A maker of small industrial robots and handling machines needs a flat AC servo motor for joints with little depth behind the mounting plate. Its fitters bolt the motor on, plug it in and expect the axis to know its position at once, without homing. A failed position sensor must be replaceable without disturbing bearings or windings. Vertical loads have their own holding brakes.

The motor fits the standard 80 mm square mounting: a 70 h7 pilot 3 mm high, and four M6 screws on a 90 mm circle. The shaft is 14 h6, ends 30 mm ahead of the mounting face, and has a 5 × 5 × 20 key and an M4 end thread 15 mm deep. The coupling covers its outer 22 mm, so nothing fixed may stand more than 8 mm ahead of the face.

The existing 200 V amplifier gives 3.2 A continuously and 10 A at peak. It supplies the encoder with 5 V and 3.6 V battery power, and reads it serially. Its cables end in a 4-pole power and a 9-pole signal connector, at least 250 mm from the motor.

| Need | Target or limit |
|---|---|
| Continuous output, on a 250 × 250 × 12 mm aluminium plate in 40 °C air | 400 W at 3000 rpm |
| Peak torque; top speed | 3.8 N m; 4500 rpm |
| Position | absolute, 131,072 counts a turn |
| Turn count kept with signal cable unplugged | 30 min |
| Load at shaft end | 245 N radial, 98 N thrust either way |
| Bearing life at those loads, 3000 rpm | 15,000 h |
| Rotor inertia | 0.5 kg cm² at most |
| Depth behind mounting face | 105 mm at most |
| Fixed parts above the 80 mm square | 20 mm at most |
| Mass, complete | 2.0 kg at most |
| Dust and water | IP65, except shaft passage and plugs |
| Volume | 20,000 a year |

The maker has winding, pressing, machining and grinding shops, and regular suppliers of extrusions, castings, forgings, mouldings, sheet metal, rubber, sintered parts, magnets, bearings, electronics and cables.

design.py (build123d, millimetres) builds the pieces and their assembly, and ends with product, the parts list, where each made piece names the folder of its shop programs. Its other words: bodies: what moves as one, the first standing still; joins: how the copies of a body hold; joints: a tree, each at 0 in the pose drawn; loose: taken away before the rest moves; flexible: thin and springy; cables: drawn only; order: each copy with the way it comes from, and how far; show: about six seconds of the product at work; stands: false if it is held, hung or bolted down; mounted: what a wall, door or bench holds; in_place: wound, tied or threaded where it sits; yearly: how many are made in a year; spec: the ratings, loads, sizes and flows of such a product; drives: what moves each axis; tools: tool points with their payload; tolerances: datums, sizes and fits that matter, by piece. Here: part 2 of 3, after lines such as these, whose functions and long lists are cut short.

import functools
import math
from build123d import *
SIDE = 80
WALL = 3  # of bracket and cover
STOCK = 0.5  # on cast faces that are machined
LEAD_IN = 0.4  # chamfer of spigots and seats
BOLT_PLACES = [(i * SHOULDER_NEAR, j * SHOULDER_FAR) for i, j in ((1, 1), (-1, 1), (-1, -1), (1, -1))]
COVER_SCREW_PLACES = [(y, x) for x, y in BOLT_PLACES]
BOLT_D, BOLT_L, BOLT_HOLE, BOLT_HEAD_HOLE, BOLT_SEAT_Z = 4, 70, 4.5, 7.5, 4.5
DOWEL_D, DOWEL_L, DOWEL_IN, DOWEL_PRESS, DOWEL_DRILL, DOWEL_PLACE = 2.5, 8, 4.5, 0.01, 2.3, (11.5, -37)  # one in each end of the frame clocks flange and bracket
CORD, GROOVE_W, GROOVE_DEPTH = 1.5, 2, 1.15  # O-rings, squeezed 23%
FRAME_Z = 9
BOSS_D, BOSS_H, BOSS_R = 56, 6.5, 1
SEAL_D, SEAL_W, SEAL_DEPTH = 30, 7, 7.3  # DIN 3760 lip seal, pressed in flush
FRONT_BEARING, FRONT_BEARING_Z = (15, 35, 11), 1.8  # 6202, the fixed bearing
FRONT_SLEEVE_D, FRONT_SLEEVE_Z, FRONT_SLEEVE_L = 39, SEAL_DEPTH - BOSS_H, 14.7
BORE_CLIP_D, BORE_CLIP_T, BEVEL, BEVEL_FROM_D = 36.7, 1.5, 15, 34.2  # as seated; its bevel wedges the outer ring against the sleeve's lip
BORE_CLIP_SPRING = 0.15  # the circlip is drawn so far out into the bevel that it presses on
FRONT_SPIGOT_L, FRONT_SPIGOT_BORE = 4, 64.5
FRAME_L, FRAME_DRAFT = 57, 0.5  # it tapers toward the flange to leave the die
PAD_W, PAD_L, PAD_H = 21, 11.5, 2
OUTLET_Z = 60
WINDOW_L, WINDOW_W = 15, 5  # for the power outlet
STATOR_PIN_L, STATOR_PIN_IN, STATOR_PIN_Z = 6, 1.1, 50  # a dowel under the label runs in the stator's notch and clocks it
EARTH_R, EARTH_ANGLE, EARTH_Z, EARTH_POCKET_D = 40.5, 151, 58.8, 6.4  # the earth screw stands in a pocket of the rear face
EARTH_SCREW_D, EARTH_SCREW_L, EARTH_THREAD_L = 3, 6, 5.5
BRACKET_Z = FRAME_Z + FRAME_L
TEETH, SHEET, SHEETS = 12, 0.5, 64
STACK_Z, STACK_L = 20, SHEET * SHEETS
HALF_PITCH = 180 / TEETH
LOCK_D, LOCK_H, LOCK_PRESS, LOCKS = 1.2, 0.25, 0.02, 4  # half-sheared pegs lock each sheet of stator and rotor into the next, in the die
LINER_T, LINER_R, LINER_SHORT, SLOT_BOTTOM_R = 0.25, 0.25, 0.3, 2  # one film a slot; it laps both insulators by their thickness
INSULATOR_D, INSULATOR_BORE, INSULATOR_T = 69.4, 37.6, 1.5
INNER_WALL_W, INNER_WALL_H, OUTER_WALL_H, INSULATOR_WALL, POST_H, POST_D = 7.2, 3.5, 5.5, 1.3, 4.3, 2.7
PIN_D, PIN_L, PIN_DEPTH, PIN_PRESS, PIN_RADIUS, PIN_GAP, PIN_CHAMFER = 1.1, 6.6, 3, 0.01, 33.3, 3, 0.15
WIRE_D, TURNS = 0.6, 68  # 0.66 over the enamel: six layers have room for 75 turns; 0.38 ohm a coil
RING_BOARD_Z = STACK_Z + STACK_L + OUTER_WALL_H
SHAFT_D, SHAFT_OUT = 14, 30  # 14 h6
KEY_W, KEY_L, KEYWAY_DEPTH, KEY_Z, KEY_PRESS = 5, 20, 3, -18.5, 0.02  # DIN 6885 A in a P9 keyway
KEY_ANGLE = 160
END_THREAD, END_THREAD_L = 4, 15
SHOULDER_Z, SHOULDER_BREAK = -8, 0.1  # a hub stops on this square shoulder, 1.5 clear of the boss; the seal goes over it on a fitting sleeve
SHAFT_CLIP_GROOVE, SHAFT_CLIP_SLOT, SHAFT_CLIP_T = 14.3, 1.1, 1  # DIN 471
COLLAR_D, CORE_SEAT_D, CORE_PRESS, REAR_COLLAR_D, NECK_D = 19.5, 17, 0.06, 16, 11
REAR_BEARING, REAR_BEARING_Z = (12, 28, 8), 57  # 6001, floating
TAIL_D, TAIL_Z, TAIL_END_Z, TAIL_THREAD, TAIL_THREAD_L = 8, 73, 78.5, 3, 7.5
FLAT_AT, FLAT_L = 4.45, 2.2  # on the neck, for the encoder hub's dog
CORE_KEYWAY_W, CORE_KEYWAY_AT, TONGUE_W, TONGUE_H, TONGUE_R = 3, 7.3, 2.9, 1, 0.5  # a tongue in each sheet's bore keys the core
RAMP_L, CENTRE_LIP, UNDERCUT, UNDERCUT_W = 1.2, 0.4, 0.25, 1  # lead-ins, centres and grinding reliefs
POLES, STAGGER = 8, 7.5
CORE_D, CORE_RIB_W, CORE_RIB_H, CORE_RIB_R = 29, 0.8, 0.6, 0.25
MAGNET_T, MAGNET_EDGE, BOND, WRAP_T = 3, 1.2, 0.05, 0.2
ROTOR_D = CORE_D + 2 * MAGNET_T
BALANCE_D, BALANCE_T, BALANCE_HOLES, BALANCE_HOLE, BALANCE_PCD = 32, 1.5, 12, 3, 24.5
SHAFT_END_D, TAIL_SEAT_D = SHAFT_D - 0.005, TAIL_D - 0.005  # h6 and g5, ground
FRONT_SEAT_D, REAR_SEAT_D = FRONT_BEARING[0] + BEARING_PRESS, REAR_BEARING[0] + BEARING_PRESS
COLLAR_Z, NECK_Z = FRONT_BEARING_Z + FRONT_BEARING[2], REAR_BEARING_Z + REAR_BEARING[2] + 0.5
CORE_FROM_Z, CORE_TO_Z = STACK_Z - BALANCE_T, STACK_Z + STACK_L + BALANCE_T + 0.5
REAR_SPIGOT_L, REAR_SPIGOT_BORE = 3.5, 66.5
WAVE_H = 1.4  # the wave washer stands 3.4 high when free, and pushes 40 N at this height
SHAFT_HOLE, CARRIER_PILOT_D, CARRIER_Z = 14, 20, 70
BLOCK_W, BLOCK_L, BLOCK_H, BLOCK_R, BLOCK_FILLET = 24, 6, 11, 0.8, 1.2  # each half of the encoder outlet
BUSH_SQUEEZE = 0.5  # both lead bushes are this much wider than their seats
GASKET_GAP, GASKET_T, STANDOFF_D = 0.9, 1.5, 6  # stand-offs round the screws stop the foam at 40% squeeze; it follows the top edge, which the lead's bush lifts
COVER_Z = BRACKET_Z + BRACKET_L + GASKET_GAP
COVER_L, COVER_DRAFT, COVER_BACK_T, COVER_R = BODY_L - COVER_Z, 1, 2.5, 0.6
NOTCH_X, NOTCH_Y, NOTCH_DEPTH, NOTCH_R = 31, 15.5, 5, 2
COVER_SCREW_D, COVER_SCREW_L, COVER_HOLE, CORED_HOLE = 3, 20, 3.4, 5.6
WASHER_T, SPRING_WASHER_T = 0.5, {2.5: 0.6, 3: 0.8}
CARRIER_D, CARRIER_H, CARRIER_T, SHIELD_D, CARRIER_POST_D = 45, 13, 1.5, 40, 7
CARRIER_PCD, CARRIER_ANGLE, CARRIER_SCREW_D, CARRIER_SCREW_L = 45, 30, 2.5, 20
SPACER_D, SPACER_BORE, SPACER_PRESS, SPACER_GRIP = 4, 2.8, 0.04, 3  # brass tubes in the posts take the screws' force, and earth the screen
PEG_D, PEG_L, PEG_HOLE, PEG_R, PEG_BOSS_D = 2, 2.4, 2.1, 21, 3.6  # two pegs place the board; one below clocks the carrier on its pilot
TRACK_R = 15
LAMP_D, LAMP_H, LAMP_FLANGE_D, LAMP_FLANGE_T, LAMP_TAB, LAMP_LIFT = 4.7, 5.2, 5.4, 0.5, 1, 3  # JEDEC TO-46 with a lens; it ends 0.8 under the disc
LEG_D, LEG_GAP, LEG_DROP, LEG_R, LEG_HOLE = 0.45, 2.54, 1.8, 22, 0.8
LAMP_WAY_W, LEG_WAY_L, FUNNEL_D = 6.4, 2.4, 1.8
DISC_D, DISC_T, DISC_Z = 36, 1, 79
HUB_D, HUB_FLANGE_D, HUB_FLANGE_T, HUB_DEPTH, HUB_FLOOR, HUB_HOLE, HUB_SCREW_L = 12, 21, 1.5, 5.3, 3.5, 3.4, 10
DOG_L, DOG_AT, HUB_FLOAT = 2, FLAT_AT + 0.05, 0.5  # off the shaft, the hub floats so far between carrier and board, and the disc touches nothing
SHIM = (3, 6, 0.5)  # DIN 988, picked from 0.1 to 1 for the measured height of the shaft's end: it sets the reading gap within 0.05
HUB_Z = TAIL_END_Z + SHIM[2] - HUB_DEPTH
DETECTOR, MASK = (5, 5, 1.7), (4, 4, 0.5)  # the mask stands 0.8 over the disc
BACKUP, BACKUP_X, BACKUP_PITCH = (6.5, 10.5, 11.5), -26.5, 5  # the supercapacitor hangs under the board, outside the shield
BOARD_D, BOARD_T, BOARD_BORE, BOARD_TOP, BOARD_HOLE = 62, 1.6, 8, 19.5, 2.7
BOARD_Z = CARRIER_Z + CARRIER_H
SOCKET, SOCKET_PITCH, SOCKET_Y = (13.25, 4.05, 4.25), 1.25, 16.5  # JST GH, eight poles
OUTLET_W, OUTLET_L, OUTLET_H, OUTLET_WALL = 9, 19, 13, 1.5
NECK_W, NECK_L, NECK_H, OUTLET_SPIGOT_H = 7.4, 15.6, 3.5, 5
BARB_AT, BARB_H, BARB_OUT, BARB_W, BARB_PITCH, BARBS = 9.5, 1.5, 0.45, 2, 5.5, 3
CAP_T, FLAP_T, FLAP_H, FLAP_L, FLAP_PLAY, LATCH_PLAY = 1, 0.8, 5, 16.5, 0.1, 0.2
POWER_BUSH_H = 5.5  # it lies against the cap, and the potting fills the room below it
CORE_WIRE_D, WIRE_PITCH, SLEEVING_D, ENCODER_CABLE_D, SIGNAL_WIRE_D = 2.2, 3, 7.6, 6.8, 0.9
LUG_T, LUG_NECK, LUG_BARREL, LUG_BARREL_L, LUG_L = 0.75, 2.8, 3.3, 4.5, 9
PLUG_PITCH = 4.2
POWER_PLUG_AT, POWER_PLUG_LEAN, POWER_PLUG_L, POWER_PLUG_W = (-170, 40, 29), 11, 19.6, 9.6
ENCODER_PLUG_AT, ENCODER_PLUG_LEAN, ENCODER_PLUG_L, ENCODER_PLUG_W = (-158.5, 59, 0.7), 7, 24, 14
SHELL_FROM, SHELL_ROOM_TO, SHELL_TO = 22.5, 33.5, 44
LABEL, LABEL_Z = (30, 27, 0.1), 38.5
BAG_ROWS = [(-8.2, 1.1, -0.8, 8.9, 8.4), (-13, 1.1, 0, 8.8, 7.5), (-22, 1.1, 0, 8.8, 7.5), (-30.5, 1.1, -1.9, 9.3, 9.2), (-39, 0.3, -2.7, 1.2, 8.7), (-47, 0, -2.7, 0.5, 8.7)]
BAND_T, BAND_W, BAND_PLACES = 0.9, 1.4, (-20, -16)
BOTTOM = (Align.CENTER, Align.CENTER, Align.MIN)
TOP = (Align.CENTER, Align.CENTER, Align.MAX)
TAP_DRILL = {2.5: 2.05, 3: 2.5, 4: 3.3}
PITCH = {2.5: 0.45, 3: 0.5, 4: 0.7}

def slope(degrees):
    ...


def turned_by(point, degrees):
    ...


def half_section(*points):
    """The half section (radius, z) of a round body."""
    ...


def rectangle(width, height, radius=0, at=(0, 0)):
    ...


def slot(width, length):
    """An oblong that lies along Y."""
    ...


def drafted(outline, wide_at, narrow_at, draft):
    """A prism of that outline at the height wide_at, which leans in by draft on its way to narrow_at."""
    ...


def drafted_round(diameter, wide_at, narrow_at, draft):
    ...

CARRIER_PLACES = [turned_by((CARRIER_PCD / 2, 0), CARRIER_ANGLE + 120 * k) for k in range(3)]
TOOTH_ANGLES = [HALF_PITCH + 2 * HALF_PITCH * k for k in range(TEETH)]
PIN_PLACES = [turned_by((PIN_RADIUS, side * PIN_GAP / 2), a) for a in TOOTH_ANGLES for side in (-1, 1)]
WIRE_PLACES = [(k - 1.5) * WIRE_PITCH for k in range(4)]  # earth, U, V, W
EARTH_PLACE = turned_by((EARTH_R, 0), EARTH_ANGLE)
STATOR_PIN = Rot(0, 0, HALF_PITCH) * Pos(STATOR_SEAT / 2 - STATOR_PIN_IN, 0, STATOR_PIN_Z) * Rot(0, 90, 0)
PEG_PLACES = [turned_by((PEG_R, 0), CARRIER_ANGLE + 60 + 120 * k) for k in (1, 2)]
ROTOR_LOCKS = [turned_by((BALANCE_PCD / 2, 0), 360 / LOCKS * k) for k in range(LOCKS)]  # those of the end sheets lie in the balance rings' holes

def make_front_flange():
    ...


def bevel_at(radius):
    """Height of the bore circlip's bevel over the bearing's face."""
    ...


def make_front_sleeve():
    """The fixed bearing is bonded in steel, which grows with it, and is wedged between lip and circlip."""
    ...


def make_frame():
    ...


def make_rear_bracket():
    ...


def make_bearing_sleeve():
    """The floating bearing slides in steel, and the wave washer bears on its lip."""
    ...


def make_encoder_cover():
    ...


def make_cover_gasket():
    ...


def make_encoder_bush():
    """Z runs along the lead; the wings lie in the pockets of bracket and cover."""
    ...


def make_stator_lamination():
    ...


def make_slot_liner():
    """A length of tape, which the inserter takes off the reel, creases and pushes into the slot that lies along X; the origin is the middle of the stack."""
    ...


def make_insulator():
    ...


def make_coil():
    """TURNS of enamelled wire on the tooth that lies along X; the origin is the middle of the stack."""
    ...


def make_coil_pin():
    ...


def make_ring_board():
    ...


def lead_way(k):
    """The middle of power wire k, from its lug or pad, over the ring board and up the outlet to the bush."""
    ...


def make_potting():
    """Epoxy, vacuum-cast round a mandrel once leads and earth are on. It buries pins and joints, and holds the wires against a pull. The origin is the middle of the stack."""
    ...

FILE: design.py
# ================================================================ rotor
def shaft_profile():
    """Corners (diameter, z) from the output end to the encoder's."""
    end, front, core, rear, tail = SHAFT_END_D, FRONT_SEAT_D, CORE_SEAT_D + CORE_PRESS, REAR_SEAT_D, TAIL_SEAT_D
    clip, front_relief, rear_relief = FRONT_BEARING_Z - SHAFT_CLIP_SLOT, COLLAR_Z - UNDERCUT_W, REAR_BEARING_Z + UNDERCUT_W
    return [(end - 1, -SHAFT_OUT), (end, 0.5 - SHAFT_OUT), (end, SHOULDER_Z - UNDERCUT_W), (end - 2 * UNDERCUT, SHOULDER_Z - UNDERCUT_W), (end - 2 * UNDERCUT, SHOULDER_Z),
            (front - 2 * SHOULDER_BREAK, SHOULDER_Z), (front, SHOULDER_Z + LEAD_IN),
            (front, clip), (SHAFT_CLIP_GROOVE, clip), (SHAFT_CLIP_GROOVE, FRONT_BEARING_Z), (front, FRONT_BEARING_Z),
            (front, front_relief), (front - 2 * UNDERCUT, front_relief), (front - 2 * UNDERCUT, COLLAR_Z), (COLLAR_D, COLLAR_Z),
            (COLLAR_D, CORE_FROM_Z), (core, CORE_FROM_Z), (core, CORE_TO_Z), (REAR_COLLAR_D, CORE_TO_Z + RAMP_L),
            (REAR_COLLAR_D, REAR_BEARING_Z), (rear - 2 * UNDERCUT, REAR_BEARING_Z), (rear - 2 * UNDERCUT, rear_relief), (rear, rear_relief),
            (rear, NECK_Z), (NECK_D, NECK_Z + RAMP_L), (NECK_D, TAIL_Z), (tail, TAIL_Z), (tail, TAIL_END_Z - LEAD_IN), (tail - 2 * LEAD_IN, TAIL_END_Z)]


def tapped_end(thread, length, face, way):
    """Half section of a tapped hole in an end of the shaft, with its 60 degree centre and the drill's point."""
    r, core, drilled = thread / 2, TAP_DRILL[thread] / 2, length + 3 * PITCH[thread]
    points = [(0, 0), (r + CENTRE_LIP, 0), (r, CENTRE_LIP / slope(30)), (r, length), (core, length), (core, drilled), (0, drilled + core / slope(70))]
    return half_section(*[(x, face + way * z) for x, z in points])


def make_shaft():
    with BuildPart() as shaft:
        revolve(half_section((0, -SHAFT_OUT), *[(d / 2, z) for d, z in shaft_profile()], (0, TAIL_END_Z)), Axis.Z)
        revolve(tapped_end(END_THREAD, END_THREAD_L, -SHAFT_OUT, 1), Axis.Z, mode=Mode.SUBTRACT)
        revolve(tapped_end(TAIL_THREAD, TAIL_THREAD_L, TAIL_END_Z, -1), Axis.Z, mode=Mode.SUBTRACT)
        with BuildSketch(Plane.YZ.offset(SHAFT_D / 2 - KEYWAY_DEPTH)):
            with Locations((0, KEY_Z)):
                SlotOverall(KEY_L, KEY_W - KEY_PRESS, rotation=90)
        extrude(amount=KEY_W, mode=Mode.SUBTRACT)
        with BuildSketch(Plane.YZ.offset(CORE_KEYWAY_AT)):
            with Locations((0, (CORE_FROM_Z + REAR_BEARING_Z) / 2)):
                SlotCenterToCenter(REAR_BEARING_Z - CORE_FROM_Z, CORE_KEYWAY_W, rotation=90)
        extrude(amount=KEY_W, mode=Mode.SUBTRACT)
        with Locations((FLAT_AT, 0, TAIL_Z)):
            Box(NECK_D, NECK_D, 2 * FLAT_L, align=(Align.MIN, Align.CENTER, Align.CENTER), mode=Mode.SUBTRACT)
    return shaft.part


def keyed_bore():
    with BuildSketch() as bore:
        Circle(CORE_SEAT_D / 2)
        with Locations((CORE_SEAT_D / 2, 0)):
            RectangleRounded(2 * TONGUE_H, TONGUE_W, TONGUE_R, mode=Mode.SUBTRACT)
    return bore.sketch


def make_rotor_lamination():
    """The poles stand half the stagger off the tongue, so a pack that is turned over gives the other row."""
    with BuildPart() as lamination:
        with BuildSketch():
            Circle(CORE_D / 2)
            with PolarLocations(CORE_D / 2, POLES, 180 / POLES + STAGGER / 2):  # ribs that place the magnets
                RectangleRounded(2 * CORE_RIB_H, CORE_RIB_W, CORE_RIB_R)
            add(keyed_bore(), mode=Mode.SUBTRACT)
        extrude(amount=SHEET)
        with Locations(*ROTOR_LOCKS):
            Cylinder(LOCK_D / 2, SHEET + LOCK_H, align=BOTTOM)
            Cylinder((LOCK_D - LOCK_PRESS) / 2, LOCK_H, align=BOTTOM, mode=Mode.SUBTRACT)
    return lamination.part


def make_balance_ring():
    with BuildPart() as ring:
        Cylinder(BALANCE_D / 2, BALANCE_T, align=BOTTOM)
        extrude(keyed_bore(), amount=BALANCE_T, mode=Mode.SUBTRACT)
        with PolarLocations(BALANCE_PCD / 2, BALANCE_HOLES):  # balancing putty goes in these
            Hole(BALANCE_HOLE / 2)
    return ring.part


def make_magnet():
    inner, side = CORE_D / 2 + BOND, CORE_RIB_W / 2 + BOND
    foot, edge = [turned_by((math.sqrt(r * r - side * side), -side), 180 / POLES) for r in (inner, CORE_D / 2 + MAGNET_EDGE)]
    below = lambda p: (p[0], -p[1])
    with BuildPart() as magnet:
        with BuildSketch():
            with BuildLine():
                ThreePointArc(below(edge), (ROTOR_D / 2, 0), edge)
                Line(edge, foot)
                ThreePointArc(foot, (inner, 0), below(foot))
                Line(below(foot), below(edge))
            make_face()
        extrude(amount=STACK_L / 2)
    return magnet.part


def make_rotor_wrap():
    with BuildPart() as wrap:
        Cylinder(ROTOR_D / 2 + WRAP_T, STACK_L, align=BOTTOM)
        Hole(ROTOR_D / 2)
    return wrap.part


# ================================================================ encoder
def make_encoder_hub():
    r, flange, bore, top = HUB_D / 2, HUB_FLANGE_D / 2, TAIL_D / 2, HUB_DEPTH + HUB_FLOOR
    seat = DISC_Z - HUB_Z
    with BuildPart() as hub:
        revolve(half_section((bore + LEAD_IN, 0), (r, 0), (r, seat - HUB_FLANGE_T), (flange, seat - HUB_FLANGE_T), (flange, seat), (r, seat), (r, top - LEAD_IN), (r - LEAD_IN, top),
                             (HUB_HOLE / 2, top), (HUB_HOLE / 2, HUB_DEPTH), (bore, HUB_DEPTH), (bore, LEAD_IN)), Axis.Z)
        with BuildSketch():  # the dog, which lies on the shaft's flat
            Circle(r)
            split(bisect_by=Plane.YZ.offset(DOG_AT))
        extrude(amount=-DOG_L)
    return hub.part


def make_code_disc():
    with BuildPart() as disc:
        Cylinder(DISC_D / 2, DISC_T, align=BOTTOM)
        Hole(HUB_D / 2 + BOND)  # centred on the turning hub under a microscope, then bonded
        chamfer(disc.faces().sort_by(Axis.Z)[0].edges().sort_by(SortBy.RADIUS)[0], 0.4)
    return disc.part


REST_H = DISC_Z - HUB_FLANGE_T - HUB_FLOAT - CARRIER_Z  # of the cup that the loose hub rests on


def carrier_hollows():
    """What is cored from below: the cup over the bracket's pilot, and the way in for the lamp and its legs, which two funnels lead to the board."""
    pilot, flange, ledge, end = CARRIER_PILOT_D / 2 + 0.05, LAMP_LIFT + LAMP_FLANGE_T, CARRIER_H - CARRIER_T, LEG_R + LEG_WAY_L / 2
    start = TRACK_R - LAMP_WAY_W / 2
    with BuildPart() as hollows:
        revolve(half_section((0, 0), (pilot, 0), (pilot, CARRIER_T), (pilot - 0.15, REST_H - CARRIER_T), (0, REST_H - CARRIER_T)), Axis.Z)
        add(drafted(rectangle(end - start, LAMP_WAY_W, at=((start + end) / 2, 0)), 0, flange, 1))
        add(drafted(rectangle(LEG_WAY_L, LAMP_WAY_W, at=(LEG_R, 0)), 0, ledge, 1))
        with Locations((LEG_R, -LEG_GAP / 2, ledge), (LEG_R, LEG_GAP / 2, ledge)):
            Cone(FUNNEL_D / 2, LEG_HOLE / 2, CARRIER_T, align=BOTTOM)
    return hollows.part


def make_encoder_carrier():
    shield, start, end = SHIELD_D / 2, TRACK_R - LAMP_WAY_W / 2 - CARRIER_T, LEG_R + LEG_WAY_L / 2 + CARRIER_T
    peg = revolve(half_section((0, 0), (PEG_D / 2, 0), (PEG_D / 2, PEG_L - LEAD_IN), (PEG_D / 2 - LEAD_IN, PEG_L), (0, PEG_L)), Axis.Z)
    with BuildPart() as carrier:
        Cylinder(CARRIER_D / 2, CARRIER_T, align=BOTTOM)
        revolve(half_section((shield - 0.2, CARRIER_T), (shield + CARRIER_T + 0.2, CARRIER_T), (shield + CARRIER_T, CARRIER_H), (shield, CARRIER_H)), Axis.Z)
        add(drafted_round(CARRIER_PILOT_D + 2 * CARRIER_T, CARRIER_T, REST_H, 1))
        add(drafted(rectangle(end - start, LAMP_WAY_W + 2 * CARRIER_T, at=((start + end) / 2, 0)), 0, LAMP_LIFT + LAMP_FLANGE_T + CARRIER_T, 1))
        add(drafted(rectangle(LEG_WAY_L + 2 * CARRIER_T, LAMP_WAY_W + 2 * CARRIER_T, at=(LEG_R, 0)), 0, CARRIER_H, 1))
        with Locations(*CARRIER_PLACES):
            add(drafted_round(CARRIER_POST_D + 0.3, 0, CARRIER_H, 1))
            Hole((SPACER_D - SPACER_PRESS) / 2)
            add(drafted_round(SPACER_D - SPACER_PRESS, SPACER_GRIP, CARRIER_H, -0.6), mode=Mode.SUBTRACT)
        with Locations(*PEG_PLACES):
            add(drafted_round(PEG_BOSS_D, 0, CARRIER_H, 1))
        with Locations(*[(*place, CARRIER_H) for place in PEG_PLACES], Location((*PEG_PLACES[0], 0), (180, 0, 0))):
            add(peg)
        add(carrier_hollows(), mode=Mode.SUBTRACT)
        with Locations((TRACK_R, 0)):
            Hole(LAMP_D / 2 + BOND)
        Hole(HUB_D / 2 + HUB_FLOAT)
    return carrier.part


def make_spacer():
    with BuildPart() as spacer:
        Cylinder(SPACER_D / 2, CARRIER_H, align=BOTTOM)
        chamfer(spacer.edges().filter_by(GeomType.CIRCLE), 0.15)
        Hole(SPACER_BORE / 2)
    return spacer.part


def make_lamp():
    """Infrared diode in a TO-46 can. Its legs leave the header's base, and are formed in a jig to pass the disc and rise into the board."""
    out, up = LEG_R - TRACK_R, CARRIER_H - LAMP_LIFT + BOARD_T + 1
    with BuildPart() as lamp:
        Cylinder(LAMP_D / 2, LAMP_H, align=BOTTOM)
        fillet(lamp.edges().sort_by(Axis.Z)[-1], 1.6)
        with BuildSketch():
            Circle(LAMP_FLANGE_D / 2)
            with PolarLocations(LAMP_FLANGE_D / 2, 1, 45):
                Rectangle(2 * LAMP_TAB, LAMP_TAB)
        extrude(amount=LAMP_FLANGE_T)
        for y in (-LEG_GAP / 2, LEG_GAP / 2):
            with BuildLine():
                FilletPolyline((0, y, 0), (0, y, -LEG_DROP), (out, y, -LEG_DROP), (out, y, up), radius=0.8)
            with BuildSketch():
                with Locations((0, y)):
                    Circle(LEG_D / 2)
            sweep()
    return lamp.part


def make_backup_capacitor():
    with BuildPart() as capacitor:
        extrude(rectangle(*BACKUP[:2], 1), amount=-BACKUP[2])
        with GridLocations(0, BACKUP_PITCH, 1, 2):
            Cylinder(LEG_D / 2, BOARD_T + 1, align=BOTTOM)
    return capacitor.part


def make_chip(size):
    with BuildPart() as chip:
        Box(*size, align=TOP)
    return chip.part


def make_encoder_board():
    with BuildPart() as board:
        with BuildSketch():
            Circle(BOARD_D / 2)
            with Locations((0, BOARD_TOP)):
                Rectangle(BOARD_D, BOARD_D, align=(Align.CENTER, Align.MIN), mode=Mode.SUBTRACT)
        extrude(amount=BOARD_T)
        Hole(BOARD_BORE / 2)
        with Locations(*CARRIER_PLACES):
            Hole(BOARD_HOLE / 2)
        with Locations(*PEG_PLACES):
            Hole(PEG_HOLE / 2)
        with Locations(*[(x, side * gap / 2) for x, gap in ((LEG_R, LEG_GAP), (BACKUP_X, BACKUP_PITCH)) for side in (-1, 1)]):
            Hole(LEG_HOLE / 2)
    return board.part


def board_plug_outline(play=0):
    """Across the plug, with the key that lets it in one way only."""
    with BuildSketch(Plane.XZ.offset(SOCKET[1] / 2 - 1)) as outline:
        with Locations((0, 2)):
            Rectangle(SOCKET[0] - 2.2 + play, 2.9 + play)
        with Locations((0, 3.4)):
            Rectangle(4 + play, 0.9 + play)
    return outline.sketch


def make_board_socket():
    with BuildPart() as socket:
        Box(*SOCKET, align=BOTTOM)
        extrude(board_plug_outline(0.04), amount=-SOCKET[1], mode=Mode.SUBTRACT)
    return socket.part


def make_board_plug():
    with BuildPart() as plug:
        extrude(board_plug_outline(), amount=-5.7)
    return plug.part


# ================================================================ power outlet; Z is up, from the frame's pad
def wire_way(play):
    return slot(CORE_WIRE_D + play, 3 * WIRE_PITCH + CORE_WIRE_D + play)


def outlet_room():
    with BuildPart() as room:
        add(drafted(rectangle(OUTLET_W - 2 * OUTLET_WALL, OUTLET_L - 2 * OUTLET_WALL, 0.8), OUTLET_H, NECK_H + OUTLET_WALL, 1))
        add(drafted(wire_way(0.7), NECK_H + OUTLET_WALL, -OUTLET_SPIGOT_H, 0.6))
    return room.part


def make_power_outlet():
    with BuildPart() as outlet:
        box = rectangle(OUTLET_W, OUTLET_L, 0.8)
        add(drafted(box, BARB_AT, OUTLET_H, 1))
        add(drafted(box, BARB_AT, NECK_H, 1))
        add(drafted(rectangle(NECK_W, NECK_L, 0.8), NECK_H, 0, 1))
        add(drafted(slot(WINDOW_W - 2 * BOND, WINDOW_L - 2 * BOND), 0, -OUTLET_SPIGOT_H, 1))
        with BuildSketch(*[Plane.XZ.offset((k - (BARBS - 1) / 2) * BARB_PITCH) for k in range(BARBS)]):
            Polygon((-OUTLET_W / 2 - BARB_OUT, BARB_AT), (OUTLET_W / 2 + BARB_OUT, BARB_AT), (OUTLET_W / 2 + BARB_OUT - 0.02, BARB_AT + 0.4), (OUTLET_W / 2 - 0.1, BARB_AT + BARB_H),
                    (0.1 - OUTLET_W / 2, BARB_AT + BARB_H), (0.02 - OUTLET_W / 2 - BARB_OUT, BARB_AT + 0.4), align=None)
        extrude(amount=BARB_W / 2, both=True)
        add(outlet_room(), mode=Mode.SUBTRACT)
    return outlet.part


def cap_windows():
    with BuildPart() as windows:
        with Locations((0, 0, BARB_AT - OUTLET_H - LATCH_PLAY)):
            with GridLocations(0, BARB_PITCH, 1, BARBS):
                Box(2 * OUTLET_W, BARB_W + 2 * LATCH_PLAY, BARB_H + 2 * LATCH_PLAY, align=BOTTOM)
    return windows.part


def make_outlet_cap():
    inner = OUTLET_W / 2 + FLAP_PLAY
    with BuildPart() as cap:
        add(drafted(rectangle(2 * (inner + FLAP_T) + 0.1, OUTLET_L, 0.8), 0, CAP_T, 1))
        fillet(cap.faces().sort_by(Axis.Z)[-1].edges(), 0.4)
        for side in (-1, 1):
            add(drafted(rectangle(FLAP_T + 0.05, FLAP_L, at=(side * (inner + FLAP_T / 2), 0)), 0, -FLAP_H, 0.6))
        add(cap_windows(), mode=Mode.SUBTRACT)
        extrude(wire_way(0.4), amount=CAP_T, mode=Mode.SUBTRACT)
    return cap.part


def make_power_bush():
    """The outlet's walls squeeze it round the wires: it stops the resin, and eases their bending. The cap keeps it in."""
    with BuildPart() as bush:
        extrude(rectangle(OUTLET_W - 2 * OUTLET_WALL + BUSH_SQUEEZE, OUTLET_L - 2 * OUTLET_WALL + BUSH_SQUEEZE, 1), amount=POWER_BUSH_H)
        chamfer(bush.faces().sort_by(Axis.Z)[0].edges(), 0.6)
        with Locations(*[(0, y) for y in WIRE_PLACES]):
            Hole(CORE_WIRE_D / 2)
    return bush.part


# ================================================================ plugs; Z runs from the tip to the lead
def make_plug(rows, width, length):
    """Housing of a 4.2 mm crimp plug: a tower for each contact, keyed in the row at +X, and a latch on -X."""
    tower, tower_l, out = 3.5, 10, -width / 2
    with BuildPart() as plug:
        with BuildSketch() as towers:
            with GridLocations(PLUG_PITCH, PLUG_PITCH, rows, rows):
                Rectangle(tower, tower)
            chamfer(towers.vertices().group_by(Axis.X)[-1], 0.8)
        extrude(amount=tower_l)
        with BuildSketch(Plane.XY.offset(tower_l)):
            RectangleRounded(width, width, 0.5)
        extrude(amount=length - tower_l)
        with BuildSketch(Plane.XZ):
            Polygon((out + 0.5, 10.2), (out + 0.5, 11.6), (out - 1.6, 11.6), (out - 2, 19), (out - 3.8, 19), (out - 3.2, 17.5), (out - 3, 5.5), (out - 2, 4.8), (out - 0.5, 6.6), (out - 1.6, 7),
                    (out - 1.6, 10.2), align=None)
        extrude(amount=2, both=True)
        with GridLocations(PLUG_PITCH, PLUG_PITCH, rows, rows):
            Cylinder(1, tower_l - 1, align=BOTTOM, mode=Mode.SUBTRACT)
            with Locations((0, 0, length)):
                Box(3, 3, 4, align=TOP, mode=Mode.SUBTRACT)
    return plug.part


def make_plug_shell():
    """Half of the back shell, which clamps the encoder lead's jacket."""
    with BuildPart() as shell:
        for z, width, depth in ((SHELL_FROM, 19, 17), (SHELL_FROM + 7.5, 19, 17), (SHELL_FROM + 14, 12, 13), (SHELL_TO, 12, 13)):
            with BuildSketch(Plane.XY.offset(z)):
                RectangleRounded(width, depth, 1)
        loft(ruled=True)
        with Locations((0, 0, SHELL_FROM)):
            Box(ENCODER_PLUG_W, ENCODER_PLUG_W, 7, align=BOTTOM, mode=Mode.SUBTRACT)
            Box(ENCODER_PLUG_W - 2, ENCODER_PLUG_W - 2, SHELL_ROOM_TO - SHELL_FROM, align=BOTTOM, mode=Mode.SUBTRACT)
        Hole(ENCODER_CABLE_D / 2)
        split(bisect_by=Plane.YZ)
    return shell.part


# ================================================================ transport bag on the shaft
def oval(deep, high):
    with BuildSketch() as outline:
        with BuildLine():
            Spline(*[(deep * math.cos(k * math.tau / 16), high * math.sin(k * math.tau / 16)) for k in range(16)], periodic=True)
        make_face()
    return outline.sketch


def make_shaft_bag():
    with BuildPart() as bag:
        for z, x, y, deep, high in BAG_ROWS:
            with BuildSketch(Plane.XY.offset(z)):
                with Locations((x, y)):
                    add(oval(deep, high))
        loft(ruled=True)
        split(bisect_by=Plane((0, 6, BAG_ROWS[-1][0] + 0.2), z_dir=(0, slope(19), 1)))
        with BuildSketch():
            Circle(SHAFT_D / 2 + 0.02)
            Rectangle(SHAFT_D / 2 - KEYWAY_DEPTH + KEY_W + 0.02, KEY_W + 0.04, align=(Align.MIN, Align.CENTER))
        extrude(amount=-SHAFT_OUT, mode=Mode.SUBTRACT)
    return bag.part


def make_rubber_band():
    _, x, y, deep, high = BAG_ROWS[1]
    with BuildPart() as band:
        with BuildSketch():
            with Locations((x, y)):
                add(oval(deep + BAND_T, high + BAND_T))
                add(oval(deep, high), mode=Mode.SUBTRACT)
        extrude(amount=BAND_W / 2, both=True)
    return band.part


# ================================================================ standard parts
def make_bearing_ring(size, outer):
    """The outer ring carries the shields and the row of balls, which runs in the inner ring's groove."""
    bore, outside, width = size
    race, shield, r = bore / 2 + 0.16 * (outside - bore), outside / 2 - 0.16 * (outside - bore), outside / 2
    pitch, ball, edge = (bore + outside) / 4, 0.14 * (outside - bore), 0.4
    with BuildPart() as ring:
        if outer:
            revolve(half_section((r - edge, 0), (r, edge), (r, width - edge), (r - edge, width), (shield, width), (shield, width - 0.3), (race + 0.1, width - 0.3), (race + 0.1, 0.3), (shield, 0.3), (shield, 0)), Axis.Z)
        else:
            revolve(half_section((bore / 2, edge), (bore / 2 + edge, 0), (race, 0), (race, width), (bore / 2 + edge, width), (bore / 2, width - edge)), Axis.Z)
        with Locations((0, 0, width / 2)):
            Torus(pitch, ball if outer else ball + 0.02, mode=Mode.ADD if outer else Mode.SUBTRACT)
    return ring.part


def make_cap_screw(d, length):
    head, key = {3: (5.5, 2.5), 4: (7, 3)}[d]
    with BuildPart() as screw:
        Cylinder(head / 2, d, align=BOTTOM)
        Cylinder(d / 2, length, align=TOP)
        chamfer([screw.edges().sort_by(Axis.Z)[k] for k in (0, -1)], 0.1 * d)
        with BuildSketch(Plane.XY.offset(d)):
            RegularPolygon(key / 2, 6, major_radius=False)
        extrude(amount=-0.55 * d, mode=Mode.SUBTRACT)
    return screw.part


def make_pan_screw(d, length):
    head, high = {2.5: (5, 2.1), 3: (5.6, 2.4)}[d]
    with BuildPart() as screw:
        Cylinder(head / 2, high, align=BOTTOM)
        fillet(screw.edges().sort_by(Axis.Z)[-1], 0.55 * high)
        Cylinder(d / 2, length, align=TOP)
        chamfer(screw.edges().sort_by(Axis.Z)[0], 0.12 * d)
        with BuildSketch(Plane.XY.offset(high)):
            Rectangle(d, 0.25 * d)
            Rectangle(0.25 * d, d)
        extrude(amount=-0.6 * high, mode=Mode.SUBTRACT)
    return screw.part


def make_washer():
    with BuildPart() as washer:
        Cylinder(3.5, WASHER_T, align=BOTTOM)
        Hole(1.6)
    return washer.part


def make_spring_washer(d):
    (outside, bore), t = {2.5: (5.1, 2.9), 3: (6.2, 3.6)}[d], SPRING_WASHER_T[d]
    with BuildPart() as washer:
        Cylinder(outside / 2, t, align=BOTTOM)
        Hole(bore / 2)
        with Locations(Location((outside / 2, 0, t / 2), (30, 0, 0))):  # the slanting split
            Box(outside / 2, 0.25, 4 * t, mode=Mode.SUBTRACT)
    return washer.part


def make_shim():
    with BuildPart() as shim:
        Cylinder(SHIM[1] / 2, SHIM[2], align=BOTTOM)
        Hole(SHIM[0] / 2 + 0.03)
    return shim.part


def make_dowel(length):
    with BuildPart() as dowel:
        Cylinder(DOWEL_D / 2, length, align=BOTTOM)
        chamfer(dowel.edges().filter_by(GeomType.CIRCLE), 0.1 * DOWEL_D)
    return dowel.part


def make_o_ring(bore):
    with BuildPart() as ring:
        Torus((bore + CORD) / 2, CORD / 2)
    return ring.part


def make_oil_seal():
    r, w = FRONT_BEARING[0] / 2, SEAL_W
    h = SEAL_D / 2 - r
    case = [(0.93, 0), (1, 0.1), (1, 0.9), (0.93, 1), (0.76, 1), (0.72, 0.95), (0.72, 0.28)]
    lip = [(0.3, 0.28), (0.25, 0.42), (0.3, 0.56), (0.3, 0.76), (0.36, 0.8), (0.36, 0.88), (0.3, 0.95), (0.23, 0.95), (0, 0.72), (0.205, 0.28), (0.22, 0)]
    with BuildPart() as seal:
        with BuildSketch(Plane.XZ):
            with BuildLine():
                Polyline(*[(r + a * h, b * w) for a, b in case], *[(r + a * w, b * w) for a, b in lip], close=True)
            make_face()
            with Locations((r + 0.34 * w, 0.66 * w)):
                Circle(0.07 * w)  # garter spring
            with BuildLine():  # dust lip
                Polyline(*[(r + a * w, b * w) for a, b in [(0.25, 0.02), (0.25, 0.2), (0, 0.1), (0, 0.04)]], close=True)
            make_face()
        revolve(axis=Axis.Z)
    return seal.part


def make_key():
    with BuildPart() as key:
        with BuildSketch():
            SlotOverall(KEY_L, KEY_W)
        extrude(amount=KEY_W)
        chamfer(key.faces().sort_by(Axis.Z)[0].edges() + key.faces().sort_by(Axis.Z)[-1].edges(), 0.3)
    return key.part


def make_wave_washer():
    inner, outer, sheet = 23, 27.6, 0.3
    wave, turns = (WAVE_H - sheet) / 2, [math.radians(10 * i) for i in range(36)]
    rims = [Edge.make_spline([(d / 2 * math.cos(a), d / 2 * math.sin(a), wave + wave * math.cos(3 * a)) for a in turns], periodic=True) for d in (inner, outer)]
    with BuildPart() as washer:
        extrude(Face.make_surface_from_curves(*rims), amount=sheet, dir=(0, 0, 1))
    return washer.part

def make_bore_circlip():
    outer, lug, width, hole, gap = BORE_CLIP_D / 2, 5.4, 3.4, 2.5, 6.8
    reach, across = outer - lug + hole, gap / 2 + hole
    turn = math.asin(across / reach)
    with BuildPart() as ring:
        with BuildSketch() as flat:
            Circle(outer + width)
            with Locations((0, -0.2 * width)):
                Circle(outer - 0.8 * width, mode=Mode.SUBTRACT)  # it thins towards its lugs
            with Locations(Location((0, 0, 0), (0, 0, math.degrees(turn)))):
                with Locations((-gap / 4, -outer)):
                    Rectangle(2 * hole + gap / 2, 2 * lug)
            mirror(about=Plane.YZ)
            Circle(outer, mode=Mode.INTERSECT)
            Rectangle(gap, 2 * outer, align=(Align.CENTER, Align.MAX), mode=Mode.SUBTRACT)
            fillet(flat.vertices(), 0.2 * width)
            with Locations(*[(side * across, -reach * math.cos(turn)) for side in (-1, 1)]):
                Circle(hole / 2, mode=Mode.SUBTRACT)
        extrude(amount=BORE_CLIP_T)
        revolve(half_section((BEVEL_FROM_D / 2 + BORE_CLIP_SPRING, BORE_CLIP_T), (outer + 1, bevel_at(outer + 1 - BORE_CLIP_SPRING)), (outer + 1, BORE_CLIP_T)), Axis.Z, mode=Mode.SUBTRACT)
    return ring.part


def make_shaft_circlip():
    inner, lug, width, hole, lug_w, gap = SHAFT_CLIP_GROOVE / 2, 3.6, 2.2, 1.7, 3.4, 3.3
    across = (gap + lug_w) / 2
    down = math.sqrt((inner + lug - hole) ** 2 - across**2)
    with BuildPart() as ring:
        with BuildSketch() as flat:
            with Locations((0, 0.2 * width)):
                Circle(inner + 0.8 * width)
            with Locations((-across, -0.6 * inner), (across, -0.6 * inner)):
                Rectangle(lug_w, inner + lug, align=(Align.CENTER, Align.MAX))
            Circle(inner + lug, mode=Mode.INTERSECT)
            Circle(inner, mode=Mode.SUBTRACT)
            Rectangle(gap, inner + 2 * lug, align=(Align.CENTER, Align.MAX), mode=Mode.SUBTRACT)
            fillet(flat.vertices(), 0.15 * width)
            with Locations((-across, -down), (across, -down)):
                Circle(hole / 2, mode=Mode.SUBTRACT)
        extrude(amount=SHAFT_CLIP_T)
    return ring.part


def make_earth_lug():
    with BuildPart() as lug:
        with BuildSketch():
            Circle(2.85)
            with Locations((2.4, 0)):
                Rectangle(4.8, LUG_NECK)
            Circle(1.6, mode=Mode.SUBTRACT)
        extrude(amount=LUG_T)
        with BuildSketch(Plane.YZ.offset(LUG_L)):
            with Locations((0, LUG_BARREL / 2)):
                Circle(LUG_BARREL / 2)
                Circle(CORE_WIRE_D / 2, mode=Mode.SUBTRACT)
        extrude(amount=-LUG_BARREL_L)
    return lug.part


# ================================================================ places
MOTOR = Location(Plane(origin=(0, 0, SIDE / 2), x_dir=(0, 1, 0), z_dir=(1, 0, 0)))
OUTLET_FOOT = SIDE + PAD_H - (BRACKET_Z + STOCK - OUTLET_Z) * slope(FRAME_DRAFT) / 2
OUTLET_TOP = OUTLET_FOOT + OUTLET_H
SEAM_Z = COVER_Z - GASKET_GAP / 2
POWER_PLUG = Location(POWER_PLUG_AT, (0, POWER_PLUG_LEAN, 0))
ENCODER_PLUG = Location(ENCODER_PLUG_AT, (0, ENCODER_PLUG_LEAN, 0))
FRONT_O_RING, REAR_O_RING = 67.5, 70


def at(z, place=(0, 0), turn=0, flipped=False):
    """A place z behind the mounting face; flipped, the piece's Z points to the shaft's end."""
    return MOTOR * Pos(*place, z) * Rot(0, 0, turn) * Rot(180 * flipped, 0, 0)


def on_rotor(z, turn=0, flipped=False):
    return at(z, turn=KEY_ANGLE + turn, flipped=flipped)


EARTH_LUG = at(EARTH_Z, EARTH_PLACE, EARTH_ANGLE + 180)
PACK = SHEETS // 2
MAGNET_ANGLES = [STAGGER * (row - 0.5) + 360 / POLES * k for row in (0, 1) for k in range(POLES)]

if __name__ == "__main__":
    stator_lamination, rotor_lamination, insulator, coil, coil_pin = make_stator_lamination(), make_rotor_lamination(), make_insulator(), make_coil(), make_coil_pin()
    magnet, balance_ring, plug_shell, rubber_band = make_magnet(), make_balance_ring(), make_plug_shell(), make_rubber_band()
    body_bolt, cover_screw, carrier_screw = make_cap_screw(BOLT_D, BOLT_L), make_pan_screw(COVER_SCREW_D, COVER_SCREW_L), make_pan_screw(CARRIER_SCREW_D, CARRIER_SCREW_L)
    washer, spring_washer, carrier_washer = make_washer(), make_spring_washer(COVER_SCREW_D), make_spring_washer(CARRIER_SCREW_D)
    slot_liner, spacer, dowel = make_slot_liner(), make_spacer(), make_dowel(DOWEL_L)
    notch_z = COVER_Z + COVER_L - NOTCH_DEPTH
    label_y = SIDE / 2 - (BRACKET_Z + STOCK - LABEL_Z) * slope(FRAME_DRAFT)
    assembly = Compound(children=[
        at(FRAME_Z) * make_frame(),  # Frame-1
        at(0) * make_front_flange(),  # Front flange-1
        at(BRACKET_Z) * make_rear_bracket(),  # Rear bracket-1
        at(COVER_Z) * make_encoder_cover(),  # Encoder cover-1
        at(SEAM_Z - GASKET_T / 2) * make_cover_gasket(),  # Cover gasket-1
        *[at(BOLT_SEAT_Z, place, flipped=True) * body_bolt for place in BOLT_PLACES],  # Body bolt
        *[at(notch_z, place) * washer for place in COVER_SCREW_PLACES],  # Washer
        *[at(notch_z + WASHER_T, place) * spring_washer for place in COVER_SCREW_PLACES],  # Spring washer
        *[at(notch_z + WASHER_T + SPRING_WASHER_T[COVER_SCREW_D], place) * cover_screw for place in COVER_SCREW_PLACES],  # Cover screw
        *[at(z, DOWEL_PLACE) * dowel for z in (FRAME_Z + DOWEL_IN - DOWEL_L, BRACKET_Z - DOWEL_IN)],  # Dowel
        MOTOR * STATOR_PIN * make_dowel(STATOR_PIN_L),  # Stator pin-1
        at(FRAME_Z + FRONT_SPIGOT_L / 2) * make_o_ring(FRONT_O_RING),  # Front O-ring-1
        at(BRACKET_Z - REAR_SPIGOT_L / 2) * make_o_ring(REAR_O_RING),  # Rear O-ring-1
        at(-BOSS_H) * make_oil_seal(),  # Oil seal-1
        at(FRONT_SLEEVE_Z) * make_front_sleeve(),  # Front sleeve-1
        at(FRONT_BEARING_Z) * make_bearing_ring(FRONT_BEARING, outer=True),  # Front bearing outer ring-1
        at(FRONT_BEARING_Z) * make_bearing_ring(FRONT_BEARING, outer=False),  # Front bearing inner ring-1
        at(FRONT_BEARING_Z + FRONT_BEARING[2]) * make_bore_circlip(),  # Bore circlip-1
        on_rotor(FRONT_BEARING_Z - SHAFT_CLIP_T) * make_shaft_circlip(),  # Shaft circlip-1
        at(REAR_BEARING_Z) * make_bearing_sleeve(),  # Bearing sleeve-1
        at(REAR_BEARING_Z) * make_bearing_ring(REAR_BEARING, outer=True),  # Rear bearing outer ring-1
        at(REAR_BEARING_Z) * make_bearing_ring(REAR_BEARING, outer=False),  # Rear bearing inner ring-1
        at(REAR_BEARING_Z + REAR_BEARING[2]) * make_wave_washer(),  # Wave washer-1
        *[at(STACK_Z + k * SHEET) * stator_lamination for k in range(SHEETS)],  # Stator lamination
        *[at(STACK_Z + STACK_L / 2, turn=angle - HALF_PITCH) * slot_liner for angle in TOOTH_ANGLES],  # Slot liner
        at(STACK_Z, flipped=True) * insulator,  # Insulator-1
        at(STACK_Z + STACK_L) * insulator,  # Insulator-2
        *[at(STACK_Z + STACK_L / 2, turn=angle) * coil for angle in TOOTH_ANGLES],  # Coil
        *[at(STACK_Z + STACK_L + POST_H - PIN_DEPTH, place) * coil_pin for place in PIN_PLACES],  # Coil pin
        at(RING_BOARD_Z) * make_ring_board(),  # Ring board-1
        at(STACK_Z + STACK_L / 2) * make_potting(),  # Potting-1
        on_rotor(0) * make_shaft(),  # Shaft-1
        on_rotor(KEY_Z) * Pos(SHAFT_D / 2 - KEYWAY_DEPTH, 0, 0) * Rot(0, 90, 0) * make_key(),  # Key-1
        *[on_rotor(z) * balance_ring for z in (STACK_Z - BALANCE_T, STACK_Z + STACK_L)],  # Balance ring
        *[on_rotor(STACK_Z + (k + (k < PACK)) * SHEET, flipped=k < PACK) * rotor_lamination for k in range(SHEETS)],  # Rotor lamination
        *[on_rotor(STACK_Z + k // POLES * STACK_L / 2, angle) * magnet for k, angle in enumerate(MAGNET_ANGLES)],  # Magnet
        on_rotor(STACK_Z) * make_rotor_wrap(),  # Rotor wrap-1
        on_rotor(TAIL_END_Z) * make_shim(),  # Hub shim-1
        on_rotor(HUB_Z) * make_encoder_hub(),  # Encoder hub-1
        on_rotor(DISC_Z) * make_code_disc(),  # Code disc-1
        on_rotor(HUB_Z + HUB_DEPTH + HUB_FLOOR) * make_cap_screw(TAIL_THREAD, HUB_SCREW_L),  # Hub screw-1
        at(CARRIER_Z) * make_encoder_carrier(),  # Encoder carrier-1
        *[at(CARRIER_Z, place) * spacer for place in CARRIER_PLACES],  # Carrier spacer
        at(CARRIER_Z + LAMP_LIFT, (TRACK_R, 0)) * make_lamp(),  # Encoder lamp-1
        at(BOARD_Z) * make_encoder_board(),  # Encoder board-1
        at(BOARD_Z, (TRACK_R, 0)) * make_chip(DETECTOR),  # Detector array-1
        at(BOARD_Z - DETECTOR[2], (TRACK_R, 0)) * make_chip(MASK),  # Fixed mask-1
        at(BOARD_Z + BOARD_T, (0, SOCKET_Y)) * make_board_socket(),  # Board socket-1
        at(BOARD_Z + BOARD_T, (0, SOCKET_Y)) * make_board_plug(),  # Board plug-1
        at(BOARD_Z, (BACKUP_X, 0)) * make_backup_capacitor(),  # Backup capacitor-1
        *[at(BOARD_Z + BOARD_T, place) * carrier_washer for place in CARRIER_PLACES],  # Carrier washer
        *[at(BOARD_Z + BOARD_T + SPRING_WASHER_T[CARRIER_SCREW_D], place) * carrier_screw for place in CARRIER_PLACES],  # Carrier screw
        EARTH_LUG * make_earth_lug(),  # Earth lug-1
        EARTH_LUG * Pos(0, 0, LUG_T) * spring_washer,  # Spring washer-5
        EARTH_LUG * Pos(0, 0, LUG_T + SPRING_WASHER_T[EARTH_SCREW_D]) * make_pan_screw(EARTH_SCREW_D, EARTH_SCREW_L),  # Earth screw-1
        Location((SEAM_Z, 0, SIDE - WALL), (0, 0, 90)) * make_encoder_bush(),  # Encoder bush-1
        Location((OUTLET_Z, 0, OUTLET_FOOT)) * make_power_outlet(),  # Power outlet-1
        Location((OUTLET_Z, 0, OUTLET_TOP - POWER_BUSH_H)) * make_power_bush(),  # Power bush-1
        Location((OUTLET_Z, 0, OUTLET_TOP)) * make_outlet_cap(),  # Outlet cap-1
        POWER_PLUG * Rot(0, 0, -90) * make_plug(2, POWER_PLUG_W, POWER_PLUG_L),  # Power plug-1
        ENCODER_PLUG * make_plug(3, ENCODER_PLUG_W, ENCODER_PLUG_L),  # Encoder plug-1
        *[ENCODER_PLUG * Rot(0, 0, turn) * plug_shell for turn in (0, 180)],  # Plug shell
        Location((LABEL_Z, label_y, SIDE / 2), (90, FRAME_DRAFT, 0)) * make_chip(LABEL),  # Rating label-1
        on_rotor(0) * make_shaft_bag(),  # Shaft bag-1
        *[on_rotor(z) * rubber_band for z in BAND_PLACES],  # Rubber band
    ])


def copies(name, count):
    return [f"{name}-{k + 1}" for k in range(count)]


def one_by_one(names, way, travel):
    return [{"put": [name], "from": way, "travel": travel} for name in names]


def limits(*rounds):
    """Limits of rounds on a piece's axis: (diameter, z, ISO band or [under, over] on the size as drawn)."""
    return {"features": [{"at": [0, d / 2, z], "size": size} for d, z, size in rounds]}


def world(x, y, z):
    """A point given about the motor's axis."""
    return [z, x, y + SIDE / 2]


def unit_vector(a, b):
    return [round(v, 4) for v in (Vector(b) - Vector(a)).normalized()]


def run(points, ways):
    """A cable on the fixed body; where ways gives no direction it heads from the point before to the one after."""
    last = len(points) - 1
    return [["stator", [round(v, 2) for v in p], ways.get(k) or ways.get(k - last - 1) or unit_vector(points[max(k - 1, 0)], points[min(k + 1, last)])] for k, p in enumerate(points)]


def on_plug(plug, x, y, z):
    return list((plug * Pos(x, y, z)).position)


UP, DOWN, BACK, FRONT = [0, 0, 1], [0, 0, -1], [1, 0, 0], [-1, 0, 0]
POWER_ARC = [(53.5, 0, 119), (39, 0, 131), (16.5, 0, 144), (-11.5, 2, 154), (-39.5, 6, 159.5), (-68, 12, 160), (-95.5, 20, 153), (-121.5, 28, 133.5), (-143.5, 35, 105), (-156.5, 39, 80.5), (-163.5, 40, 60.5)]
ENCODER_ARC = [(66, 2, 110.5), (46, 7, 131), (20, 12, 138.5), (-11, 19, 141), (-47.5, 27, 141.5), (-79.5, 35, 139), (-109.5, 43, 127), (-131, 51, 105), (-145.5, 57, 76)]
INTO_POWER_PLUG = unit_vector(on_plug(POWER_PLUG, 0, 0, 1), POWER_PLUG_AT)
INTO_ENCODER_PLUG = unit_vector(on_plug(ENCODER_PLUG, 0, 0, 1), ENCODER_PLUG_AT)
SLEEVING = run(POWER_ARC, {0: [-0.68, 0, 0.73], -1: INTO_POWER_PLUG})
JACKET = run([world(0, SIDE / 2 - WALL - 1, SEAM_Z), (SEAM_Z, 0, SIDE + BLOCK_H - 1), *ENCODER_ARC, *[on_plug(ENCODER_PLUG, 0, 0, z) for z in (SHELL_TO + 2, SHELL_ROOM_TO)]],
             {0: UP, 1: UP, -2: INTO_ENCODER_PLUG, -1: INTO_ENCODER_PLUG})


def core_in(cable, radius, angle, twist, plug, plug_l, pitch):
    """A core that lies radius off the middle of that cable, and ends in the plug's nearest cavity."""
    through = []
    for k, (body, point, way) in enumerate(cable):
        across, above = turned_by((radius, 0), angle + twist * k / (len(cable) - 1))
        through.append([body, [round(v, 2) for v in Vector(point) + Vector(0, across, 0) + Vector(way).cross(Vector(0, -above, 0))], way])
    x, y = -round(above / radius) * pitch, round(across / radius) * pitch
    return through + run([on_plug(plug, x, y, plug_l + z) for z in (0.5, -3.9)], {0: way, 1: way})


def power_wire(k):
    """Wire k from its end in the motor, up through the outlet and along the sleeving to the plug."""
    way, stations = lead_way(k).moved(MOTOR), [i / 12 for i in range(13)]
    ways = [unit_vector((0, 0, 0), way % s) for s in stations] + [UP]
    start = run([*(way @ s for s in stations), (OUTLET_Z, WIRE_PLACES[k], OUTLET_TOP + 2)], dict(enumerate(ways)))
    return start + core_in(SLEEVING, 0.77 * CORE_WIRE_D, 225 - 90 * k, 90, POWER_PLUG, POWER_PLUG_L, PLUG_PITCH / 2)


def signal_wire(k):
    """The core of pole k + 1, from the board's plug along the jacket to the encoder plug."""
    pole = world((3.5 - k) * SOCKET_PITCH, SOCKET_Y + 4.7, BOARD_Z + BOARD_T + 2)
    return [["stator", pole, UP]] + core_in(JACKET, 1.5, 45 * ((k + 1) // 2) * (-1) ** k, 0, ENCODER_PLUG, ENCODER_PLUG_L, PLUG_PITCH)


stator_sheets, rotor_sheets, magnets, coils, pins = copies("Stator lamination", SHEETS), copies("Rotor lamination", SHEETS), copies("Magnet", 2 * POLES), copies("Coil", TEETH), copies("Coil pin", 2 * TEETH)
liners, spacers, front_pack, rear_pack = copies("Slot liner", TEETH), copies("Carrier spacer", 3), rotor_sheets[:PACK][::-1], rotor_sheets[PACK:]
HOUSING = {"material": "aluminium A380", "finish": "#38393b paint"}
BLACK_PBT = {"material": "PBT-GF30 V0", "finish": "#2c2d2f plastic"}
BEARING_STEEL = {"material": "steel", "finish": "steel"}
H6_END, H7_PILOT, M5_SEAT = [-0.006, 0.005], [-0.01, 0.02], [-0.003, 0.005]  # 14 h6, 70 h7 and m5, about the sizes as drawn
BOARD_CONNECTOR, NINE_POLE_PLUG = "JST GH 8-pole wire-to-board connector", "Mini-Universal MATE-N-LOK 9-pole plug with crimp contacts and cable clamp"

product = {
    "name": "Flat 400 W AC servo motor",
    "yearly": 20000,
    "pieces": {
        "Frame": {"folder": "frame", **HOUSING, "finish": "#454443 paint"},
        "Front flange": {"folder": "front_flange", **HOUSING},
        "Rear bracket": {"folder": "rear_bracket", **HOUSING},
        "Encoder cover": {"folder": "encoder_cover", **BLACK_PBT, "finish": "#3c3e3f plastic"},
        "Cover gasket": {"folder": "cover_gasket", "material": "foam", "finish": "black foam"},  # closed-cell EPDM
        "Bearing sleeve": {"folder": "bearing_sleeve", "material": "free-cutting steel 11SMnPb30", "finish": "bright steel"},
        "Front sleeve": {"folder": "front_sleeve", "material": "free-cutting steel 11SMnPb30", "finish": "bright steel"},
        "Stator lamination": {"folder": "stator_lamination", "material": "electrical steel M400-50A", "finish": "steel"},
        "Insulator": {"folder": "insulator", "material": "PA6-GF30 V0", "finish": "black plastic"},
        "Coil pin": {"folder": "coil_pin", "material": "brass C260", "finish": "tin"},
        "Ring board": {"folder": "ring_board", "material": "FR4", "finish": "green plastic"},
        "Shaft": {"folder": "shaft", "material": "steel C45", "finish": "bright steel"},
        "Rotor lamination": {"folder": "rotor_lamination", "material": "electrical steel M400-50A", "finish": "steel"},
        "Balance ring": {"folder": "balance_ring", "material": "brass C260", "finish": "brass"},
        "Encoder hub": {"folder": "encoder_hub", "material": "aluminium 6061-T6", "finish": "aluminium"},
        "Encoder carrier": {"folder": "encoder_carrier", **BLACK_PBT},
        "Encoder board": {"folder": "encoder_board", "material": "FR4", "finish": "green plastic"},
        "Encoder bush": {"folder": "encoder_bush", "material": "rubber NBR", "finish": "black rubber"},
        "Power outlet": {"folder": "power_outlet", **BLACK_PBT},
        "Outlet cap": {"folder": "outlet_cap", "material": "PA6 V0", "finish": "#2c2d2f plastic"},
        "Power bush": {"folder": "power_bush", "material": "rubber NBR", "finish": "black rubber"},
        "Coil": {"bought": f"enamelled copper winding wire {WIRE_D} mm, class 180, {TURNS} turns", "material": "copper", "finish": "copper", "grams": 16},
        "Slot liner": {"bought": f"slot insulation tape, polyester faced with aramid paper, class F, {LINER_T} x {STACK_L + 2 * INSULATOR_T:g}", "material": "PET", "finish": "#f0ead8 plastic", "grams": 0.45},
        "Potting": {"bought": "thermally conductive epoxy potting resin, class F", "material": "epoxy resin", "finish": "#6b6660 plastic", "grams": 68},
        "Magnet": {"bought": "sintered NdFeB arc magnet N45SH, nickel plated", "material": "NdFeB", "finish": "nickel", "grams": 3.2},
        "Rotor wrap": {"bought": "aramid yarn, resin wetted", "material": "aramid", "finish": "#c9a83a plastic", "grams": 0.9},
        "Front bearing outer ring": {"bought": "BEARING 6202 2RZ C3", **BEARING_STEEL},
        "Front bearing inner ring": {"bought": "BEARING 6202 2RZ C3", **BEARING_STEEL},
        "Rear bearing outer ring": {"bought": "BEARING 6001 2RZ C3", **BEARING_STEEL},
        "Rear bearing inner ring": {"bought": "BEARING 6001 2RZ C3", **BEARING_STEEL},
        "Bore circlip": {"bought": "bevelled bore circlip 35 x 1.5, bevel 15 degrees", "material": "spring steel", "finish": "blackened spring steel", "grams": 3.3, "flexible": True},
        "Shaft circlip": {"bought": "shaft circlip DIN 471 15 x 1, groove 14.3 x 1.1", "material": "spring steel", "finish": "blackened spring steel", "grams": 0.7, "flexible": True},
        "Wave washer": {"bought": "wave spring washer for bearing 6001, 27.6 x 23 x 0.3, 40 N", "material": "spring steel", "finish": "bright steel", "grams": 0.4, "flexible": True},
        "Oil seal": {"bought": "rotary shaft seal 15 x 30 x 7, type AS, fkm", "material": "rubber FKM", "finish": "black rubber", "grams": 8.2},
        "Front O-ring": {"bought": f"ORING {FRONT_O_RING}x{CORD}"},
        "Rear O-ring": {"bought": f"ORING {REAR_O_RING}x{CORD}"},
        "Key": {"bought": "parallel key DIN6885 A 5 x 5 x 20, steel C45", "material": "steel C45", "finish": "bright steel", "grams": 3.7},
        "Body bolt": {"bought": f"ISO4762 M{BOLT_D}x{BOLT_L}"},
        "Cover screw": {"bought": f"ISO7045 M{COVER_SCREW_D}x{COVER_SCREW_L}", "finish": "nickel"},
        "Washer": {"bought": "ISO7089 M3", "finish": "nickel"},
        "Spring washer": {"bought": "spring lock washer M3, DIN 127 B, 3.1 x 6.2 x 0.8", "material": "spring steel", "finish": "nickel", "grams": 0.1},
        "Carrier screw": {"bought": f"ISO7045 M{CARRIER_SCREW_D}x{CARRIER_SCREW_L}"},
        "Carrier washer": {"bought": "spring lock washer M2.5, DIN 127 B, 2.6 x 5.1 x 0.6", "material": "spring steel", "finish": "nickel", "grams": 0.05},
        "Carrier spacer": {"bought": f"brass round spacer M2.5 x {CARRIER_H}, plain bore {SPACER_BORE}, outside {SPACER_D}", "material": "brass", "finish": "nickel", "grams": 0.7},
        "Hub screw": {"bought": f"ISO4762 M{TAIL_THREAD}x{HUB_SCREW_L}"},
        "Hub shim": {"bought": "shim ring 3 x 6 x 0.5, steel, DIN 988", "material": "steel strip, cold rolled", "finish": "steel", "grams": 0.083},
        "Dowel": {"bought": f"ISO2338 {DOWEL_D}x{DOWEL_L}"},
        "Stator pin": {"bought": f"ISO2338 {DOWEL_D}x{STATOR_PIN_L}"},
        "Earth screw": {"bought": f"ISO7045 M{EARTH_SCREW_D}x{EARTH_SCREW_L}"},
        "Earth lug": {"bought": "bare crimp ring terminal M3, 0.5-1.5 mm2", "material": "copper, tinned", "finish": "tin", "grams": 0.4},
        "Code disc": {"bought": "chrome-on-glass code disc 36 mm, 512 lines with two nonius tracks", "material": "glass", "finish": "clear", "grams": 2.3},
        "Fixed mask": {"bought": "chrome-on-glass reticle 4 x 4", "material": "glass", "finish": "clear", "grams": 0.03},
        "Detector array": {"bought": "three-track nonius photodiode array with amplifiers, 3.3 V, to 125 C", "material": "plastic", "finish": "black plastic", "grams": 0.2},
        "Encoder lamp": {"bought": "collimated infrared LED 850 nm, TO-46, 50 mA, to 125 C", "material": "steel", "finish": "gold", "grams": 0.3},
        "Backup capacitor": {"bought": "supercapacitor 0.22 F 5.5 V, to 105 C, radial leads at 5 mm", "material": "plastic", "finish": "black plastic", "grams": 1.3},
        "Board socket": {"bought": BOARD_CONNECTOR, "material": "PA6", "finish": "#e8e0c8 plastic", "grams": 0.3},
        "Board plug": {"bought": BOARD_CONNECTOR, "material": "PA6", "finish": "white plastic", "grams": 0.2},
        "Power plug": {"bought": "Mini-Fit Jr 4-pole plug with crimp contacts, 600 V 9 A", "material": "PA6", "finish": "#f1ebdc plastic", "grams": 2},
        "Encoder plug": {"bought": NINE_POLE_PLUG, "material": "PA6", "finish": "#2c2d2f plastic", "grams": 4.5},
        "Plug shell": {"bought": NINE_POLE_PLUG, "material": "PA6", "finish": "#3c3e3f plastic", "grams": 2},
        "Rating label": {"bought": f"self-adhesive polyester label {LABEL[0]} x {LABEL[1]}", "material": "PET", "finish": "#b8babc plastic", "grams": 0.1},
        "Shaft bag": {"bought": "rust-preventing polythene bag", "material": "LDPE", "finish": "#e0b377 plastic", "grams": 0.6},
        "Rubber band": {"bought": "rubber band", "material": "rubber NR", "finish": "#d9995c rubber", "grams": 0.1},
    },
    "bodies": {
        "stator": ["Frame-1"],
        "rotor": ["Shaft-1", "Key-1", *rotor_sheets, *magnets, *copies("Balance ring", 2), "Rotor wrap-1", "Front bearing inner ring-1", "Rear bearing inner ring-1", "Shaft circlip-1",
                  "Hub shim-1", "Encoder hub-1", "Code disc-1", "Hub screw-1"],
        "bag": ["Shaft bag-1", *copies("Rubber band", 2)],
    },
